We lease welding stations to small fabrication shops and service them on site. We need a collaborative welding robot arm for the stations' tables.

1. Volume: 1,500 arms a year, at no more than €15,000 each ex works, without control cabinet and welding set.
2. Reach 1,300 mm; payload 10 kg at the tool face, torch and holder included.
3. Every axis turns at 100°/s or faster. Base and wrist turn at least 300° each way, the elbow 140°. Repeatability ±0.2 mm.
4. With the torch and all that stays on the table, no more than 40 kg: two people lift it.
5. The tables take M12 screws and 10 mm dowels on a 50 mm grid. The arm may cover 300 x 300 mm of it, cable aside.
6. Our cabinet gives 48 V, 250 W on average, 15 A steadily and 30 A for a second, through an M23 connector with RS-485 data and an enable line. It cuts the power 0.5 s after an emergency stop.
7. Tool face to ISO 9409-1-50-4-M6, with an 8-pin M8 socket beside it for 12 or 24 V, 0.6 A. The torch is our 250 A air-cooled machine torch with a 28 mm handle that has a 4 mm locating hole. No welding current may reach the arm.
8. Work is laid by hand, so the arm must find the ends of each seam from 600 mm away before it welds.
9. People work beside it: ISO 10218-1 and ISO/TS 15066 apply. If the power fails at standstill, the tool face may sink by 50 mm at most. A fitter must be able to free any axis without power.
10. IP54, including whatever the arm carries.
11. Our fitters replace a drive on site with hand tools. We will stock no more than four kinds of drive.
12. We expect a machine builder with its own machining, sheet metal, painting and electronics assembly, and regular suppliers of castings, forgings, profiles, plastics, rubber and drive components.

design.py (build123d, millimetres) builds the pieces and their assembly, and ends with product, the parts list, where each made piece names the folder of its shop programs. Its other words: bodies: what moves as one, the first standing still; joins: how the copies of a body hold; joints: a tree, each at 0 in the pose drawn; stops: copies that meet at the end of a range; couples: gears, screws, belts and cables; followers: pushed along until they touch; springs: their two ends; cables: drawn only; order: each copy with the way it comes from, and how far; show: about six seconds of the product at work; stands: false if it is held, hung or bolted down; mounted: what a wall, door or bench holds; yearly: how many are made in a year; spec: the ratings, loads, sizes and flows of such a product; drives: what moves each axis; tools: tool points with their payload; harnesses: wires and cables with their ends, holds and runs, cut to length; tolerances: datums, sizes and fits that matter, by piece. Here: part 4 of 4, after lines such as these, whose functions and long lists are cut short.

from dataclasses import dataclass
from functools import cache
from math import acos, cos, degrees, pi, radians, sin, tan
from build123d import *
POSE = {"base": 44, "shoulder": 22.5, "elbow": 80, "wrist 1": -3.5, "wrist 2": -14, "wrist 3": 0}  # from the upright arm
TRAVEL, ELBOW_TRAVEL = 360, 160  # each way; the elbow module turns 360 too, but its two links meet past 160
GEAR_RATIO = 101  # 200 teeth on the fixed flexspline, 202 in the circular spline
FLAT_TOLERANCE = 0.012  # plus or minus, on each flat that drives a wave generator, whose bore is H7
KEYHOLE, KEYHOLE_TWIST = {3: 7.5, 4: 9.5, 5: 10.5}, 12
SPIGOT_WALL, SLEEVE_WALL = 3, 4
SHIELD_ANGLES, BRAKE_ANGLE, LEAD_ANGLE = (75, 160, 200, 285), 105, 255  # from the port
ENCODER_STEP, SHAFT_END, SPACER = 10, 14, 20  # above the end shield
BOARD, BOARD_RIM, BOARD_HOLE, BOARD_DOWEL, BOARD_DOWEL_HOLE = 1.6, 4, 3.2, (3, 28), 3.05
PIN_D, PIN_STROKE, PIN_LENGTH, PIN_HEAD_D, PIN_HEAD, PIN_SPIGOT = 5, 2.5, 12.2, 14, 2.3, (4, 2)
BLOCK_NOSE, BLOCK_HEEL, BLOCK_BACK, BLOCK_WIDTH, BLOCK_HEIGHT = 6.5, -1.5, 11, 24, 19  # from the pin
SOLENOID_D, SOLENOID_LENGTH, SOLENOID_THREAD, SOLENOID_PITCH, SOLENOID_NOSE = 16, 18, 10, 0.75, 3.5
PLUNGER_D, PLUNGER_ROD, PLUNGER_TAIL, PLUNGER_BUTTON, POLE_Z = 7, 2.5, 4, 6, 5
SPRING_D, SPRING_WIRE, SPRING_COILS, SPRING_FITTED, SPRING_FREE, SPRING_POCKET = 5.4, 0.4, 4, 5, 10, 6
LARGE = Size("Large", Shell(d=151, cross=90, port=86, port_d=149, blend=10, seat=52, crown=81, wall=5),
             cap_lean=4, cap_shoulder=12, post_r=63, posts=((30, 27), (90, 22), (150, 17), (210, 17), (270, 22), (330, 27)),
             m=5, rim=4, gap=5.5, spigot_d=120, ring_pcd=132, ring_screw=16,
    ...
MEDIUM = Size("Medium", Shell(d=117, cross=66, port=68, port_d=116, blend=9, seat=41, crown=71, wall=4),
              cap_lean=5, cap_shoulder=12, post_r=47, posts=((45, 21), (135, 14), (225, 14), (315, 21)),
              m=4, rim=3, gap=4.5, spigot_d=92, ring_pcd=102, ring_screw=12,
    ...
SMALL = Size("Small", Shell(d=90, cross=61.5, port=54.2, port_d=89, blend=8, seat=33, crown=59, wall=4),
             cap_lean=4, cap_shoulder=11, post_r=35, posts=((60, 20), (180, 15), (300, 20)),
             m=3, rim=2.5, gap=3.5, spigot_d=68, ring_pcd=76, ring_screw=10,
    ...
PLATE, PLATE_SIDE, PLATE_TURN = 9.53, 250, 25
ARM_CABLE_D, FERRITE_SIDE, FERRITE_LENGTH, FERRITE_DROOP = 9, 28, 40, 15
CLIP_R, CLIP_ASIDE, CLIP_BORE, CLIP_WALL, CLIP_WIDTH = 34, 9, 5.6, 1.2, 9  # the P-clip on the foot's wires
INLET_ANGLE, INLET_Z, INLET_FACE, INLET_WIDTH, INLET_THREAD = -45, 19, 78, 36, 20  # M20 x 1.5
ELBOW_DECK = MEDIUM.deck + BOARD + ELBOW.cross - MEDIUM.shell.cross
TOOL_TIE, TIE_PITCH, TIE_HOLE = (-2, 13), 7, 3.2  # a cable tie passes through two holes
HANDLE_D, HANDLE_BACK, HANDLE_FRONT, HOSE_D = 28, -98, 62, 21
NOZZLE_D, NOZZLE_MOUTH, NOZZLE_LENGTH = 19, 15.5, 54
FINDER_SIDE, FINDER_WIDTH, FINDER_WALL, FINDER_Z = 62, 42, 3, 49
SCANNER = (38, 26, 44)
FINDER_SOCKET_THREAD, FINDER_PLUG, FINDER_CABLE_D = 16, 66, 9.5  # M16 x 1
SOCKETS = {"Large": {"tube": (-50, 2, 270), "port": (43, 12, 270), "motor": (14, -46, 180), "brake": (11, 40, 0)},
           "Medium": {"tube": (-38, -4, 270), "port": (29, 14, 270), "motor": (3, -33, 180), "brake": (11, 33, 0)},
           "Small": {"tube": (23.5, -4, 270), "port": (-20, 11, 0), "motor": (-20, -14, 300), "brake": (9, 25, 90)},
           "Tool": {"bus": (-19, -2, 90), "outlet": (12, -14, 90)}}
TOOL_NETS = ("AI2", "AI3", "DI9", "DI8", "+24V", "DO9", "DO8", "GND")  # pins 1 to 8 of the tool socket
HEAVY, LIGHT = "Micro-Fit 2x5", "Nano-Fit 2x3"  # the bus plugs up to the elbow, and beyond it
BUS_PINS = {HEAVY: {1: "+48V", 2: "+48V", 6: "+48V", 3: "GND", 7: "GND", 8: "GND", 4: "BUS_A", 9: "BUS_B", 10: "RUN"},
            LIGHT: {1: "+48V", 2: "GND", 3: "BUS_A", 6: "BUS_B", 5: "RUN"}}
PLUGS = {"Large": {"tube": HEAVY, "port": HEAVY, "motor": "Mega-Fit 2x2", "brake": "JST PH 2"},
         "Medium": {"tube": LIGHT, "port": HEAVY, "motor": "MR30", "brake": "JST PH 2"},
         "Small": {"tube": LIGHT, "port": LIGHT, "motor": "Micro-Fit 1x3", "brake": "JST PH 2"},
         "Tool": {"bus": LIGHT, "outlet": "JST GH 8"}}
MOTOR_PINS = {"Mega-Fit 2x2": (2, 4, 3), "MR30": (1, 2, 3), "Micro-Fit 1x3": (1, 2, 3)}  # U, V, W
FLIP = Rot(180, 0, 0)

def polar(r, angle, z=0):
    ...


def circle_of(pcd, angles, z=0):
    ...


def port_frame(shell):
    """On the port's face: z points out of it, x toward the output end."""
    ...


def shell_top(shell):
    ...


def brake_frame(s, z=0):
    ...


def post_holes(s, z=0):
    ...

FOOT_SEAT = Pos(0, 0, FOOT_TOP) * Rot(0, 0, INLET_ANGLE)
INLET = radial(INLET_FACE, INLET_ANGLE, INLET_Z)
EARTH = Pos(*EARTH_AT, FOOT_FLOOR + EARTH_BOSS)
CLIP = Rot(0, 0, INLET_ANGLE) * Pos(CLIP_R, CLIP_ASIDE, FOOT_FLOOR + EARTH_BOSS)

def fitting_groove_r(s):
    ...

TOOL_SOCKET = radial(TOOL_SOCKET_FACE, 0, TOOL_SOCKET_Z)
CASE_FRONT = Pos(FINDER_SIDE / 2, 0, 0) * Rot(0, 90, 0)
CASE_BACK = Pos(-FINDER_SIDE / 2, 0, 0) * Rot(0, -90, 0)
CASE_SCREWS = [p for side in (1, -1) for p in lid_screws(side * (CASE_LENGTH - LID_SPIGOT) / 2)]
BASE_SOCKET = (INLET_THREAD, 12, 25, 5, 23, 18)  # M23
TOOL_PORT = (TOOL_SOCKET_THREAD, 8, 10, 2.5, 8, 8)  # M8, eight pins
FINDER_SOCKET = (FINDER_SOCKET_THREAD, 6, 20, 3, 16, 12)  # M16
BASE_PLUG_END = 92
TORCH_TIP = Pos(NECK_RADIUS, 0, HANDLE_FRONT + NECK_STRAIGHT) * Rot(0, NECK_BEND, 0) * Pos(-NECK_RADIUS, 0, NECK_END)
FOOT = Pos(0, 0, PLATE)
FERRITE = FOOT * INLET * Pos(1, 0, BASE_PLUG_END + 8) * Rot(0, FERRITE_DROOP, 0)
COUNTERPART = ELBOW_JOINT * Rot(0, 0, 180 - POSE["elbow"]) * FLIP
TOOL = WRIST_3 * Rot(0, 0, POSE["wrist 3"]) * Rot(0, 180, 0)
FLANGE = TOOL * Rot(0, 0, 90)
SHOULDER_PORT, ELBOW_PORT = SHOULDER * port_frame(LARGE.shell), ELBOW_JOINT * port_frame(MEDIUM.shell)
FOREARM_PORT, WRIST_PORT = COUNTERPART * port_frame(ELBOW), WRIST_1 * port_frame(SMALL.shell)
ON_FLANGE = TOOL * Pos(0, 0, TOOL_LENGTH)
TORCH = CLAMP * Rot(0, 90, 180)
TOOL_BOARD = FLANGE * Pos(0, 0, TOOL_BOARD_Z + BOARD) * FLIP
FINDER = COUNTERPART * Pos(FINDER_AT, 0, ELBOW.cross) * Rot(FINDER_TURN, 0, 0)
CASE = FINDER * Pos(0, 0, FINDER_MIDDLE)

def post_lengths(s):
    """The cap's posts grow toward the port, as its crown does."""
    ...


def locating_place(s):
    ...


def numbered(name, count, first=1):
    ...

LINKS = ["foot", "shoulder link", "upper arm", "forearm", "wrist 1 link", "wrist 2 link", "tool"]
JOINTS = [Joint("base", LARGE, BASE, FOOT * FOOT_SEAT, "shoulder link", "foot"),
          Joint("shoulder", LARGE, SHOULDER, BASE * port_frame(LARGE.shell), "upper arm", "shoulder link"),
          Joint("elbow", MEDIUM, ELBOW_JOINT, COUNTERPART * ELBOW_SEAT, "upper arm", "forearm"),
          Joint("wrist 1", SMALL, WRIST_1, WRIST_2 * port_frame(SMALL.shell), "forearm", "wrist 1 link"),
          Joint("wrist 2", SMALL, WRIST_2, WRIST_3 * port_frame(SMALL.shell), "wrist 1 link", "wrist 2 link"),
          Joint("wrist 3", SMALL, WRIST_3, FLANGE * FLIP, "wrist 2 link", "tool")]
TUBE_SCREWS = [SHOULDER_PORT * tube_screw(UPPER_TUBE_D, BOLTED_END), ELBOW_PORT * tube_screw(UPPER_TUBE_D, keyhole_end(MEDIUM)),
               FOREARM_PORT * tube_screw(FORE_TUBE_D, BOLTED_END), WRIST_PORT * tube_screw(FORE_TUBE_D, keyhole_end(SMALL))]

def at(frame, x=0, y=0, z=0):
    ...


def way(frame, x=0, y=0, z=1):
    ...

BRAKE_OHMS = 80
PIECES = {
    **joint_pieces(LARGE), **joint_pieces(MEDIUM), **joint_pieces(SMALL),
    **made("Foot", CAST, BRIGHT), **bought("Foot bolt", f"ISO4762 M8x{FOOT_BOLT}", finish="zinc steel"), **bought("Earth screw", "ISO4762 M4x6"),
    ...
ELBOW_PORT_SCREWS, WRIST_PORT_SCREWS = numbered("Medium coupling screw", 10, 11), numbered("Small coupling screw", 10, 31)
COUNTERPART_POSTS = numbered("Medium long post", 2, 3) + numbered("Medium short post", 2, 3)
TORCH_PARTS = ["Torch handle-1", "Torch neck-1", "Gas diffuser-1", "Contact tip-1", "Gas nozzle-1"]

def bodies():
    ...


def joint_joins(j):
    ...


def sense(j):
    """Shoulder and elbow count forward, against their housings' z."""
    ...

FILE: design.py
def joint_axes(j):
    k, travel = JOINTS.index(j), ELBOW_TRAVEL if j.name == "elbow" else TRAVEL
    line = {"at": at(j.frame, z=j.size.race_z), "axis": way(j.frame, z=sense(j))}
    return [{"name": j.name, "type": "hinge", "on": LINKS[k], "moves": LINKS[k + 1], **line, "range": [-travel - POSE[j.name], travel - POSE[j.name]]},
            {"name": f"{j.name} rotor", "type": "hinge", "on": j.link, "moves": f"{j.name} rotor", **line},
            {"name": f"{j.name} slip", "type": "hinge", "on": f"{j.name} rotor", "moves": f"{j.name} brake star", **line, "at": at(j.frame, z=j.size.star_z),
             "holds_by": [j("friction washer", 1), j("brake star")]},
            *[{"name": f"{j.name} {name}", "type": "slide", "on": j.link, "moves": f"{j.name} brake {part}", "at": at(j.places(f"Brake {part}")[0], z=POLE_Z),
               "axis": way(j.frame), "range": [0, PIN_STROKE]} for name, part in (("brake", "plunger"), ("catch", "pin"))]]


def rotor_couple(j):
    """Base and shoulder turn their own housings about the output."""
    ratio = GEAR_RATIO if LINKS.index(j.link) < LINKS.index(j.neighbour) else -GEAR_RATIO
    return {"follows": f"{j.name} rotor", "drive": j.name, "ratio": ratio, "between": [j("wave generator"), j("circular spline")], "unit": True}


# ================================================================ order of assembly
def put(copies, frame, travel, x=0, y=0, z=1):
    return {"put": [copies] if isinstance(copies, str) else copies, "from": way(frame, x, y, z), "travel": travel}


def module(j):
    """A joint is built on the bench as far as its board."""
    reach = round(shell_top(j.size.shell))
    rear = lambda *roles: put(j.copies(*roles), j.frame, reach)
    front = lambda *roles: put(j.copies(*roles), j.frame, reach, z=-1)

    def hub(name):
        """An encoder ring goes on with its set screw started."""
        screw = f"{name.capitalize()} ring screw"
        return [{"group": f"{j.name} {name} ring", "steps": [{"put": j.copies(f"{name} encoder ring")}, put(j(screw), j.places(screw)[0], 12)]},
                put(f"@{j.name} {name} ring", j.frame, reach)]

    cooling = [rear("heat block"), rear("Heat block screw"), rear("gap filler")] if j.size.cooled else []
    return {"group": j.name, "steps": [
        {"put": j.copies("housing")}, rear("stator"), rear("wave washer"),
        {"group": f"{j.name} shaft", "steps": [
            {"put": j.copies("motor shaft")}, rear("rotor"), front("front bearing inner", "front bearing outer"),
            {"group": f"{j.name} shield", "steps": [{"put": j.copies("end shield")}, rear("Board dowel"), front("rear bearing inner", "rear bearing outer"),
                                                    front("shield retaining ring")]},
            put(f"@{j.name} shield", j.frame, reach), rear("shaft retaining ring")]},
        put(f"@{j.name} shaft", j.frame, reach), rear("shield screw"), front("shaft seal"),
        front("brim O-ring"), front("flexspline", "roller outer ring", "roller inner ring", "circular spline", "wave generator"),
        front("gear screw"), front("cam circlip"), front("spline O-ring"),
        {"group": f"{j.name} output", "steps": [{"put": j.copies("output flange")}, front("cable tube"), put(j("tube liner", 1), j.frame, reach, z=-1)]},
        put(f"@{j.name} output", j.frame, reach, z=-1), front("output screw"),
        *[put(copy, j.frame, reach) for copy in (j("brake circlip"), j("friction washer"), j("brake star"), j("friction washer", 1),
                                                 j("clutch spring"), j("brake circlip", 1))],
        rear("tube seal"), rear("seal spacer"), rear("tube bearing outer", "tube bearing inner"), *hub("motor"), *hub("output"), put(j("tube liner"), j.frame, reach),
        rear("Brake spring"), rear("Brake pin"), {"group": f"{j.name} brake block", "steps": [{"put": j.copies("Brake block")}, rear("Brake bush")]},
        put(f"@{j.name} brake block", j.frame, reach), rear("Brake screw"), rear("Brake solenoid", "Brake plunger"),
        *cooling, rear("Board spacer"), rear("drive board"), rear(*post_lengths(j.size))]}


def couple(what, s, seat, side, locating, ring, band):
    """Over the screw heads, twisted home, located and sealed. side: 1 if what comes has the keyholes, -1 if it has the screws."""
    return [{**put(what, seat, 40, z=side), "turn": {"at": at(seat), "axis": way(seat), "angle": -side * KEYHOLE_TWIST}},
            put(locating, seat * locating_place(s), 30), {"put": [ring], "in_place": "opened"},
            {"put": [band], "in_place": "opened"}]  # the band is endless: it waits on the housing, and is stretched over the seam


def couple_joint(what, j, side):
    return couple(what, j.size, j.output, side, j("locating screw"), j("slide ring"), j("seam band"))


def started(screws, seat):
    """Coupling screws go in a turn short of home, and carry their washers."""
    return [put(screws, seat, 30)]


def with_screws(j, screws):
    built = module(j)
    return {**built, "steps": built["steps"] + started(screws, j.frame * port_frame(j.size.shell))}


def tube_group(name, tube, ends, frame, first):
    return {"group": name, "steps": [{"put": [tube]}, put(ends[0], frame, 60, z=-1), put(ends[1], frame, 60),
                                     *[put(f"Tube screw-{k + 1}", TUBE_SCREWS[k], 20) for k in (first, first + 1)]]}


def order():
    base, shoulder, elbow, wrist_1, wrist_2, wrist_3 = JOINTS
    steps = [
        {"put": ["Base plate-1"]}, put(numbered("Foot dowel", 2), FOOT, 20), put("Foot-1", FOOT, 20), put(numbered("Foot washer", 4), FOOT, 50),
        put(numbered("Foot bolt", 4), FOOT, 50), put("Base socket-1", INLET, 40), put("Earth screw-1", FOOT, 40),
        put("Wire clip-1", FOOT, 40), put("Clip screw-1", FOOT, 40), *started(base.copies("coupling screw"), FOOT_SEAT),
        with_screws(base, shoulder.copies("coupling screw")), *couple_joint("@base", base, 1),
        module(shoulder), *couple_joint("@shoulder", shoulder, 1),
        tube_group("upper tube", "Upper tube-1", ("Shoulder fitting-1", "Elbow fitting-1"), SHOULDER_PORT, 0), put("@upper tube", SHOULDER_PORT, 40),
        put("Large locating screw-3", SHOULDER_PORT * locating_place(LARGE), 30), put(numbered("Upper arm screw", 10), SHOULDER_PORT, 30),
        with_screws(elbow, ELBOW_PORT_SCREWS), *couple("@elbow", MEDIUM, ELBOW_PORT, -1, "Medium locating screw-2", "Medium slide ring-2", "Medium seam band-2"),
        {"group": "counterpart", "steps": [{"put": ["Elbow counterpart-1"]}, put(numbered("Counterpart spacer", 4), COUNTERPART, 60),
                                           put(COUNTERPART_POSTS, COUNTERPART, 60), *started(elbow.copies("coupling screw"), elbow.output)]},
        *couple_joint("@counterpart", elbow, -1),
        tube_group("forearm tube", "Forearm tube-1", ("Forearm fitting-1", "Wrist fitting-1"), FOREARM_PORT, 2), put("@forearm tube", FOREARM_PORT, 40),
        put(numbered("Forearm screw", 10), FOREARM_PORT, 30),
        with_screws(wrist_1, WRIST_PORT_SCREWS), *couple("@wrist 1", SMALL, WRIST_PORT, -1, "Small locating screw-4", "Small slide ring-4", "Small seam band-4"),
        with_screws(wrist_2, wrist_1.copies("coupling screw")), *couple_joint("@wrist 2", wrist_1, -1),
        with_screws(wrist_3, wrist_2.copies("coupling screw")), *couple_joint("@wrist 3", wrist_2, -1),
        {"group": "tool flange", "steps": [{"put": ["Tool flange-1"]}, put("Tool socket-1", FLANGE * TOOL_SOCKET, 30), put("Tool socket cap-1", FLANGE * TOOL_SOCKET, 30),
                                           put(numbered("Tool board sleeve", 2), TOOL_BOARD, 40), put("Tool board-1", TOOL_BOARD, 40),
                                           put(numbered("Tool board screw", 2), TOOL_BOARD, 40), *started(wrist_3.copies("coupling screw"), wrist_3.output)]},
        *couple_joint("@tool flange", wrist_3, -1)]
    for j in JOINTS:
        steps += [put(j.copies(role), j.frame, 60) for role in ("cap gasket", "cap", "Cap screw")]
    return steps + [
        *[put(copies, COUNTERPART, 60) for copies in ("Medium cap gasket-2", "Medium cap-2", numbered("Counterpart cap screw", 4))],
        put("Tool dowel-1", TOOL, 20),
        {"group": "torch holder", "steps": [{"put": ["Insulator-1"]}, put(numbered("Holder washer", 4), TOOL, 20), put(numbered("Holder washer", 2, 5), TOOL, 20, z=-1),
                                            {"group": "stem", "steps": [{"put": ["Torch stem-1"]}, put(numbered("Stem dowel", 2), TOOL, 20, z=-1),
                                                                        put("Lap dowel-1", TOOL, 20, 1, 0, 0)]},
                                            put("@stem", TOOL, 30), put(numbered("Stem screw", 2), TOOL, 40, z=-1)]},
        put("@torch holder", TOOL, 30), put(numbered("Insulator screw", 4), TOOL, 90),
        {"group": "jaw", "steps": [{"put": ["Torch clamp-1"]}, put("Torch dowel-1", TOOL, 30, 0, -1, 0)]},
        put("@jaw", TOOL, 60, 1, 0, 0), put(numbered("Lap screw", 2), TOOL, 60, -1, 0, 0),
        put(TORCH_PARTS, TOOL, 60, 0, -1, 0), put("Torch clamp cap-1", TOOL, 40, 0, -1, 0), put(numbered("Clamp screw", 4), TOOL, 40, 0, -1, 0),
        {"group": "seam finder", "steps": [
            {"put": ["Finder case-1"]}, put("Finder window-1", CASE * CASE_FRONT, 20), put("Finder socket-1", CASE * CASE_BACK, 20),
            put("Laser scanner-1", CASE, 50, 0, 1, 0), put("Finder saddle-1", CASE, 20, z=-1), put(numbered("Saddle screw", 2), CASE, 30, z=-1),
            put("Finder lid-1", CASE, 20, 0, 1, 0), put("Finder lid-2", CASE, 20, 0, -1, 0),
            *[put(f"Lid screw-{k + 1}", CASE * p, 20) for k, p in enumerate(CASE_SCREWS)]]},
        put("@seam finder", FINDER, 40), {"put": ["Finder strap-1"], "in_place": "threaded"},
        put("Finder plug-1", CASE * CASE_BACK, 30), put("Base plug-1", INLET, 40), put("Cable ferrite-1", FOOT, 40)]


# ================================================================ wiring
# Supply: 48 V from the control cabinet through the M23 socket in the foot, 15 A without end and 30 A for a second; its earth goes to the foot.
# At rated torque and top speed a large joint takes 19 A, the elbow 14 and a wrist 4; the cabinet plans the moves so that their sum keeps within the supply.
# The bus (48 V, a twisted RS-485 pair and the RUN wire) passes from board to board, through each joint's cable tube, and ends on the tool board.
# Up to the elbow each pole has three 0.5 mm2 wires and contacts, behind the cabinet's 15 A fuse; the elbow's board fuses the thinner rest at 5 A.
# Through a joint the wires lie loose, with slack, and are held on both sides of it, so that no twist or pull reaches a crimp.
# They are fine-stranded, in thin PTFE: a full turn twists the stretch in the tube by 2450 degrees a metre in the large joints (0.5 mm2 bears 2600)
# and by 3100 in the wrists (0.25 mm2 bears 3270). The data pair is twisted from plug to plug with a lay of 15; no screen would bear the joints' twist.
# Each drive board switches the rail down to 12 V (0.6 A: gate drivers) and on to 5 V (0.3 A: encoders), and makes 3.3 V from that (0.12 A: processors, bus).
# Motors: a three-phase bridge on the joint's own board, J3 (20, 15 and 5 A; 24, 16 and 7 A at peak torque). Brakes: two switches in series, J4.
# Encoders: two sensors on the underside of that board, so without a cable; each has a processor of its own, and the two check each other.
# Tool socket: 12 or 24 V, as the controller selects, 0.6 A and six signals from the tool board, J2.
# Stop: the buttons and safety relays lie in the cabinet. The motors brake the arm first; after 0.5 s the relays open the 48 V and the RUN wire
# (48 V, fused at 0.1 A), so the brake pins meet a running star only if the power fails. Without RUN every board's gate drivers and solenoid
# are dead, whatever the processors do or the motors feed back. The cabinet's braking resistor stays on the arm's side of the relays.
# The seam finder (24 V, 3 W) and the torch have cables of their own, to the cabinet and to the welding set.
PEAK_AMPS, WRIST_FUSE, BRAKE_AMPS = 30, 5, 48 / BRAKE_OHMS
BUS_WIRES = [("0.5 mm2", 5), ("0.5 mm2", 5), ("0.5 mm2", 4), ("AWG22", 4), ("0.25 mm2", 4), ("0.25 mm2", 4), ("0.25 mm2", 0.4)]  # from the foot outward; amps a wire
SIGNAL_WIRE, DATA_PAIR = ("AWG26", 0.06), ("twisted pair AWG26", 0.06)  # the pair has no jacket
BUS_COLOURS = {"+48V": "red", "GND": "black", "BUS_A": "white", "BUS_B": "blue", "RUN": "orange"}
MOTOR_WIRES = {"Large": ("AWG14", 20, 66), "Medium": ("AWG16", 15, 61), "Small": ("AWG20", 5, 61)}  # size, amps, length
BRAKE_LEADS, BRAKE_LEAD_R, TIE_Y = 28, 6, -29
TUBE_TIES = {"Large": (210, 6.4, 8), "Medium": (225, 5.4, 8), "Small": (300, 5.4, 9)}  # the post's angle, the bundle's distance from it, and its height
DOWEL_TIE, TIE_CLIMB = 4.8, 35


def socket(j, name, **more):
    ref, faces = f"J{list(SOCKETS[j.size.name]).index(name) + 1}", SOCKETS[j.size.name][name][2]
    if name == "tube":
        more["keyed"] = "a red sleeve behind the plug"
    return {"board": j("drive board"), "ref": ref, "out": way(j.frame) if name == "brake" else way(j.frame, *polar(1, faces)), **more}


def over_board(j, x, y, height):
    return at(j.frame, x, y, j.size.board_z + BOARD + height)


def in_front(place, distance):
    return Vector(*place[:2]) + polar(distance, place[2])


def loop_side(s):
    return -1 if s is SMALL else 1


def post_tie(j, **more):
    """The wires from the cable tube are tied to a cap post before they reach their plug."""
    s = j.size
    angle, inward, height = TUBE_TIES[s.name]
    role = next(role for role, length in post_lengths(s).items() if length == dict(s.posts)[angle])
    k = [a for a, length in s.posts if length == dict(s.posts)[angle]].index(angle)
    return {"tie": j(role, k), "at": over_board(j, *polar(s.post_r - inward, angle, height)),
            "along": way(j.frame, *polar(1, angle + 90 * loop_side(s), tan(radians(TIE_CLIMB)))), **more}


def through_tube(j):
    """From that tie in a loop over the board, and down to the output."""
    s = j.size
    angle, inward, height = TUBE_TIES[s.name]
    r, side = s.post_r - inward, loop_side(s)
    return [over_board(j, *polar(0.7 * r, angle + 30 * side, height + 8)), over_board(j, *polar(0.3 * r, angle + 40 * side, height + 8)),
            *[at(j.frame, z=z) for z in (s.board_z, s.seat_z, 0)]]


def to_port(j, y):
    """From the board's flat past the motor."""
    s = j.size
    return [at(j.frame, s.stator_d / 2 + SLEEVE_WALL + 5, y, s.shield_z + 6), at(j.frame, s.shell.port - 4, 0, s.shell.cross + 1)]


def tied_to_port(j, length):
    """A large joint's wires are tied to a board spacer before they leave."""
    return [56, over_board(j, j.size.board_flat - 2, TIE_Y + 7, 8), "spacer", length, to_port(j, TIE_Y)[1]]


def spacer_tie(j):
    return {"tie": j("Board spacer", -1), "at": over_board(j, j.size.board_flat + 2.5, TIE_Y, -SPACER / 2), "along": way(j.frame)}


def dowel_tie(j):
    """Keeps the wires that enter a wrist off the board's edge and out of the brake star's way."""
    x, y = j.size.dowels[0]
    return {"tie": j("Board dowel"), "at": over_board(j, x + DOWEL_TIE, y, -SPACER / 2), "along": way(j.frame)}


def into_wrist(j):
    x, y = j.size.dowels[0]
    return [*to_port(j, y / 2)[::-1], "dowel", 66, over_board(j, x + DOWEL_TIE, y, 6), over_board(j, x - 6, y, 11)]


def bus(k, name, after, first, via, last, holds, rail="+48V", without=None):
    """In an arm tube the wires lie in braid, from the tie on a spacer to a tape at the far end."""
    (size, amps), pins = BUS_WIRES[k], BUS_PINS[HEAVY if k < 3 else LIGHT]
    kinds = {"+48V": (size, amps), "GND": (size, amps), "RUN": SIGNAL_WIRE, "BUS_A": DATA_PAIR, "BUS_B": DATA_PAIR}
    wires = [[rail if net == "+48V" else net, f"in.{pin}", f"out.{pin}", f"{kinds[net][0]} {BUS_COLOURS[net]} PTFE flex", kinds[net][1]]
             for pin, net in pins.items() if net != without]
    runs = [run := ["in", *via, "out"]]
    if "tape" in holds:
        start, end = run.index("spacer"), run.index("tape")
        runs = [run[:start + 1], {"via": run[start:end + 1], "cover": "braid"}, run[end:]]
    return {"name": name, "after": after, "ends": {"in": first, "out": last}, "holds": holds, "runs": runs, "wires": wires}


def leads(on, place, pitch, **more):
    """A bought unit's own wires, which leave it along z."""
    return {"on": on, "by": "lead", "at": at(place), "out": way(place), "row": way(place, 0, 1, 0), "pitch": pitch, **more}


def motor_leads(j):
    s, (size, amps, length) = j.size, MOTOR_WIRES[j.size.name]
    winding = j.frame * Rot(0, 0, LEAD_ANGLE) * Pos(s.lead_r + 1, 0, s.stack_z + s.stack + s.winding) * Rot(0, 25, 0)
    notch_at, place = polar(s.post_r + 1, LEAD_ANGLE), SOCKETS[s.name]["motor"]
    crest = (notch_at + in_front(place, 24)) / 2
    return {"name": f"{j.name.capitalize()} motor", "after": j("drive board"),
            "ends": {"motor": leads(j("stator"), winding, 2.1 if s is SMALL else 3), "drive": socket(j, "motor", fitted_in_place=s is not MEDIUM)},
            "runs": [["motor", length, over_board(j, notch_at.X, notch_at.Y, -15), over_board(j, notch_at.X, notch_at.Y, 0), over_board(j, crest.X, crest.Y, 9), "drive"]],
            "wires": [[f"MOTOR_{phase}", f"motor.{lead}", f"drive.{pin}", f"{size} {colour} PTFE", amps]
                      for lead, (phase, colour, pin) in enumerate(zip("UVW", ("red", "white", "black"), MOTOR_PINS[PLUGS[s.name]["motor"]]), 1)]}


def brake_leads(j):
    s = j.size
    top = Pos(BRAKE_LEAD_R, 0) * Pos(brake_frame(s, s.deck + BLOCK_HEIGHT + SOLENOID_LENGTH).position)
    crest = (top.position + Vector(*SOCKETS[s.name]["brake"][:2])) / 2
    return {"name": f"{j.name.capitalize()} brake", "after": j("drive board"),
            "ends": {"coil": leads(j("Brake solenoid"), j.frame * top, 2), "drive": socket(j, "brake")},
            "runs": [["coil", BRAKE_LEADS, at(j.frame, crest.X, crest.Y, top.position.Z + 6), "drive"]],
            "wires": [["VIN_12", "coil.1", "drive.1", "AWG26 red flex", BRAKE_AMPS], ["BRAKE", "coil.2", "drive.2", "AWG26 black flex", BRAKE_AMPS]]}


def harnesses():
    base, shoulder, elbow, wrist_1, wrist_2, wrist_3 = JOINTS
    inlet, outlet = FOOT * INLET * Pos(0, 0, -BASE_SOCKET[1]) * FLIP, FLANGE * TOOL_SOCKET * Pos(0, 0, -TOOL_PORT[1]) * FLIP
    lug, tool_tie = FOOT * EARTH * Rot(0, 0, 15), TOOL_BOARD * Pos(*TOOL_TIE, BOARD + 2)
    bend = COUNTERPART * post_holes(MEDIUM, ELBOW_DECK + SPACER / 2 + 2)[0] * Pos(-6.4, 0)
    inlet_pins = {str(pin): at(inlet, 2.2 * (k // 3) - 4, 2.2 * (k % 3 - 1)) for k, pin in enumerate(BUS_PINS[HEAVY])}
    scanner_top, finder_inlet = CASE * Pos(-8, 0, FINDER_WALL - FINDER_SIDE / 2 + SCANNER[2]), CASE * CASE_BACK * Pos(0, 0, -FINDER_SOCKET[1]) * FLIP
    return [
        {"name": "Earth", "after": "Base socket-1",
         "ends": {"socket": leads("Base socket-1", inlet * Pos(4, 0), 3),
                  "lug": {"on": "Earth screw-1", "by": "ring M4", "at": at(lug), "out": way(lug, 1, 0, 0), "row": way(lug), "after": "Earth screw-1"}},
         "runs": [["socket", 42, "lug"]], "wires": [["PE", "socket.1", "lug.1", "AWG16 green-yellow flex"]]},
        bus(0, "Foot bus", "Earth screw-1", leads("Base socket-1", inlet * Pos(-2, 0), 2.2, pins=inlet_pins),
            [34, "clip", 286, *through_tube(base)[::-1], "post", 26], socket(base, "tube", after="@base"),
            {"clip": {"by": "Wire clip-1", "at": at(FOOT * CLIP, 0, -CLIP_ASIDE, CLIP_BORE / 2 + CLIP_WALL), "along": way(CLIP, 1, 0, 0), "after": "Clip screw-1"},
             "post": post_tie(base, after="@base")}),
        bus(1, "Shoulder bus", "@base", socket(base, "port"), [*tied_to_port(base, 290), *through_tube(shoulder)[::-1], "post", 26],
            socket(shoulder, "tube", after="@shoulder"), {"spacer": spacer_tie(base), "post": post_tie(shoulder, after="@shoulder")}),
        bus(2, "Upper arm bus", "@shoulder", socket(shoulder, "port"),
            [*tied_to_port(shoulder, 530), "tape", 75, over_board(elbow, 50, -14, 1), over_board(elbow, 36, -12, 7)], socket(elbow, "port", after="@elbow"),
            {"spacer": spacer_tie(shoulder),
             "tape": {"by": "tape", "on": "Elbow fitting-1", "at": at(ELBOW_PORT, 8.4 - fitting_groove_r(MEDIUM), 0, 8), "along": way(ELBOW_PORT), "after": "@upper tube"}}),
        bus(3, "Forearm bus", "@forearm tube", socket(elbow, "tube"),
            [24, "post", 340, *through_tube(elbow), at(COUNTERPART, z=ELBOW_DECK), at(bend, -14, 0, 16), "spacer", 540, at(bend, -6, 0, -24), at(FOREARM_PORT),
             "tape", 52, *into_wrist(wrist_1)[1:]], socket(wrist_1, "port", after="@wrist 1"),
            {"post": post_tie(elbow), "spacer": {"tie": "Counterpart spacer-1", "at": at(bend), "along": way(bend, 0.2, 0, 1)},
             "tape": {"by": "tape", "on": "Wrist fitting-1", "at": at(WRIST_PORT, 0, fitting_groove_r(SMALL) - 7.4, 7), "along": way(WRIST_PORT)},
             "dowel": {**dowel_tie(wrist_1), "after": "@wrist 1"}}, rail="+48V_OUT>+48V"),
        *[bus(k, f"{j.name.capitalize()} bus", beyond("drive board"), socket(j, "tube", after=f"@{beyond.name}"), [20, "post", 192, *through_tube(j), *into_wrist(beyond)],
              socket(beyond, "port"), {"post": post_tie(j, after=f"@{beyond.name}"), "dowel": dowel_tie(beyond)})
          for k, j, beyond in ((4, wrist_1, wrist_2), (5, wrist_2, wrist_3))],
        bus(6, "Tool bus", "Tool board-1", {"board": "Tool board-1", "ref": "J1"},
            [36, at(tool_tie, -9, 9, 3), "board", 176, *through_tube(wrist_3)[::-1], "post", 20], socket(wrist_3, "tube", after="@tool flange"),
            {"board": {"tie": "Tool board-1", "at": at(tool_tie), "along": way(tool_tie, 0, 1, 0)}, "post": post_tie(wrist_3, after="@tool flange")}, without="RUN"),
        {"name": "Tool socket", "after": "Tool board-1", "ends": {"socket": leads("Tool socket-1", outlet, 0.8), "board": {"board": "Tool board-1", "ref": "J2", "fitted_in_place": True}},
         "runs": [["socket", 32, at(TOOL_BOARD, 19, 0, BOARD + 5), "board"]],
         "wires": [[net, f"socket.{pin}", f"board.{pin}", f"AWG28 {colour} PTFE", 0.6] for pin, (net, colour) in
                   enumerate(zip(TOOL_NETS, ("white", "brown", "green", "yellow", "grey", "pink", "blue", "red")), 1)]},
        *[harness(j) for j in JOINTS for harness in (motor_leads, brake_leads)],
        {"name": "Scanner", "after": "Laser scanner-1",
         "ends": {"scanner": {"on": "Laser scanner-1", "by": "JST GH 4", "at": at(scanner_top), "out": way(scanner_top), "row": way(CASE, 0, 1, 0)},
                  "socket": leads("Finder socket-1", finder_inlet, 2.5)},
         "runs": [["scanner", 55, at(scanner_top, -6, 0, 9), at(finder_inlet, -12, 0, 6), "socket"]],
         "wires": [[net, f"scanner.{pin}", f"socket.{pin}", f"AWG28 {colour} PTFE", 0.13] for pin, (net, colour) in
                   enumerate((("SCAN_24V", "brown"), ("SCAN_A", "white"), ("SCAN_0V", "blue"), ("SCAN_B", "black")), 1)]}]


def hanging(d, body, start, points, finish="black rubber"):
    """A loose lead to equipment beside the arm. It leaves start along z; each point, measured from the foot, names the link that it goes with."""
    places = [start.position, *[FOOT.position + Vector(p) for _, p in points]]
    ways = [way(start)] + [list((b - a).normalized()) for a, b in zip(places, places[2:] + places[-1:])]
    return {"d": d, "finish": finish, "through": [[link, list(p), w] for link, p, w in zip([body] + [b for b, _ in points], places, ways)]}


LOOSE_LEADS = [
    hanging(FINDER_CABLE_D, "forearm", CASE * CASE_BACK * Pos(0, 0, FINDER_PLUG),
            [("forearm", (-307, 292, 646)), ("upper arm", (-276, 262, 552)), ("upper arm", (-214, 233, 471)), ("upper arm", (-40, 145, 356)),
             ("shoulder link", (56, 72, 253)), ("shoulder link", (127, -11, 150)), ("foot", (170, -28, 63)), ("foot", (225, -41, -4))]),
    hanging(ARM_CABLE_D, "foot", FOOT * INLET * Pos(0, 0, BASE_PLUG_END),
            [*[("foot", at(FOOT.inverse() * FERRITE, z=z)) for z in (0, FERRITE_LENGTH)], ("foot", polar(280, INLET_ANGLE, ARM_CABLE_D / 2 - PLATE))], "grey plastic"),
    hanging(HOSE_D, "tool", TORCH * Pos(0, 0, HANDLE_BACK) * FLIP,
            [("tool", (-386, 597, 300)), ("forearm", (-364, 591, 202)), ("foot", (-350, 584, 2))])]


def go(angles, seconds, **more):
    return {"move": {j.name: angle for j, angle in zip(JOINTS, angles)}, "seconds": seconds, **more}


FIRST_SEAM = [(7.5, -11.1, 15.1, -5.9, -1.1, -7.7), (17.4, -21.1, 26.9, -10.5, -2, -17.9), (30.1, -29.9, 36, -14.5, -2.6, -31.1)]  # 450 long, straight
CORNER = (36.8, -18.5, 22.8, -27.2, -10, -92.7)  # the torch turns about its tip
SECOND_SEAM = [(38.2, -7.2, 9.5, -25.9, -9.7, -94.2), (39.3, 4.5, -6.8, -21.8, -9.4, -95.4)]  # 260 long, square to the first
SCAN = [(13.3, -22.6, 40.5, -60, 40, -40), (-6, 3.2, 10.6, -60, 40, -40)]  # before it welds, the arm swings the torch aside and aims the finder at the seam's ends from 600
SHOW = [*[go(pose, 0.6, steady=True) for pose in FIRST_SEAM], go(CORNER, 0.7), *[go(pose, 0.55, steady=True) for pose in SECOND_SEAM],
        *[go(pose, 0.8) for pose in SCAN], go([0] * 6, 0.8), {"move": {f"{j.name} brake": PIN_STROKE for j in JOINTS}, "seconds": 0.3}]

product = {
    "name": "Collaborative welding arm, 1300 mm reach, 10 kg",
    "yearly": 1500,
    "pieces": PIECES,
    "bodies": bodies(),
    "joins": [*[join for j in JOINTS for join in joint_joins(j)],
              ["Shoulder fitting-1", "Upper tube-1", "glue"], ["Elbow fitting-1", "Upper tube-1", "glue"],
              ["Forearm fitting-1", "Forearm tube-1", "glue"], ["Wrist fitting-1", "Forearm tube-1", "glue"],
              *[[dowel, "Base plate-1", "press"] for dowel in numbered("Foot dowel", 2)],
              *[[dowel, "Torch stem-1", "press"] for dowel in (*numbered("Stem dowel", 2), "Lap dowel-1")], ["Torch dowel-1", "Torch clamp-1", "press"],
              ["Tool dowel-1", "Tool flange-1", "press"], ["Torch clamp cap-1", "Torch handle-1", "clamp"],
              ["Finder window-1", "Finder case-1", "glue"], ["Finder strap-1", "Forearm tube-1", "clamp"], ["Finder strap-1", "Finder saddle-1", "clamp"]],
    "joints": [axis for j in JOINTS for axis in joint_axes(j)],
    "couples": [rotor_couple(j) for j in JOINTS],
    "stops": [{"joint": f"{j.name} brake", "at": end, "between": [j("Brake plunger"), j("Brake solenoid")]} for j in JOINTS for end in (0, PIN_STROKE)],
    "followers": [{"joint": f"{j.name} catch", "between": [j("Brake pin"), j("Brake plunger")], "toward": 1} for j in JOINTS],
    "springs": [{"copy": j("Brake spring"), "from": [j.link, at(j.places("Brake spring")[0])],
                 "to": [f"{j.name} brake pin", at(j.places("Brake spring")[0], z=SPRING_FITTED)]} for j in JOINTS],
    # Rated: the gear's greatest mean torque, which the motor gives without end at 72% efficiency. Peak: the controller's limit.
    "drives": [{"joint": j.name, "by": [j("stator"), j("rotor")], "rated": j.size.torque[0], "peak": j.size.torque[1], "speed": j.size.speed, "brake": True}
               for j in JOINTS],
    "tools": [{"on": "Tool flange-1", "at": at(ON_FLANGE), "payload_kg": 10}],
    "tolerances": {f"{s.name} motor shaft": {"features": [{"at": at(p), "place": FLAT_TOLERANCE} for p in circle_of(s.cam_flats, (0, 180), s.race_z)]}
                   for s in (LARGE, MEDIUM, SMALL)},
    "harnesses": harnesses(),
    "cables": LOOSE_LEADS,
    "order": order(),
    "show": SHOW,
    "stands": False,
    "mounted": ["Base plate-1"],  # bolted and doweled to the station's table
    "spec": {"grams": 28900 + 1900 + 4700,
             "volts": 48, "watts": 250,
             "ip": 54,
             "flows": [{"of": "argon", "bar": 0.3, "in": at(TORCH, z=HANDLE_BACK + 2), "out": at(TORCH * TORCH_TIP, 4.8, 0, NOZZLE_LENGTH - 2)}],
             "mates": [["Foot-1", "PCD 170"], ["Tool flange-1", "PCD 50"]]},
}
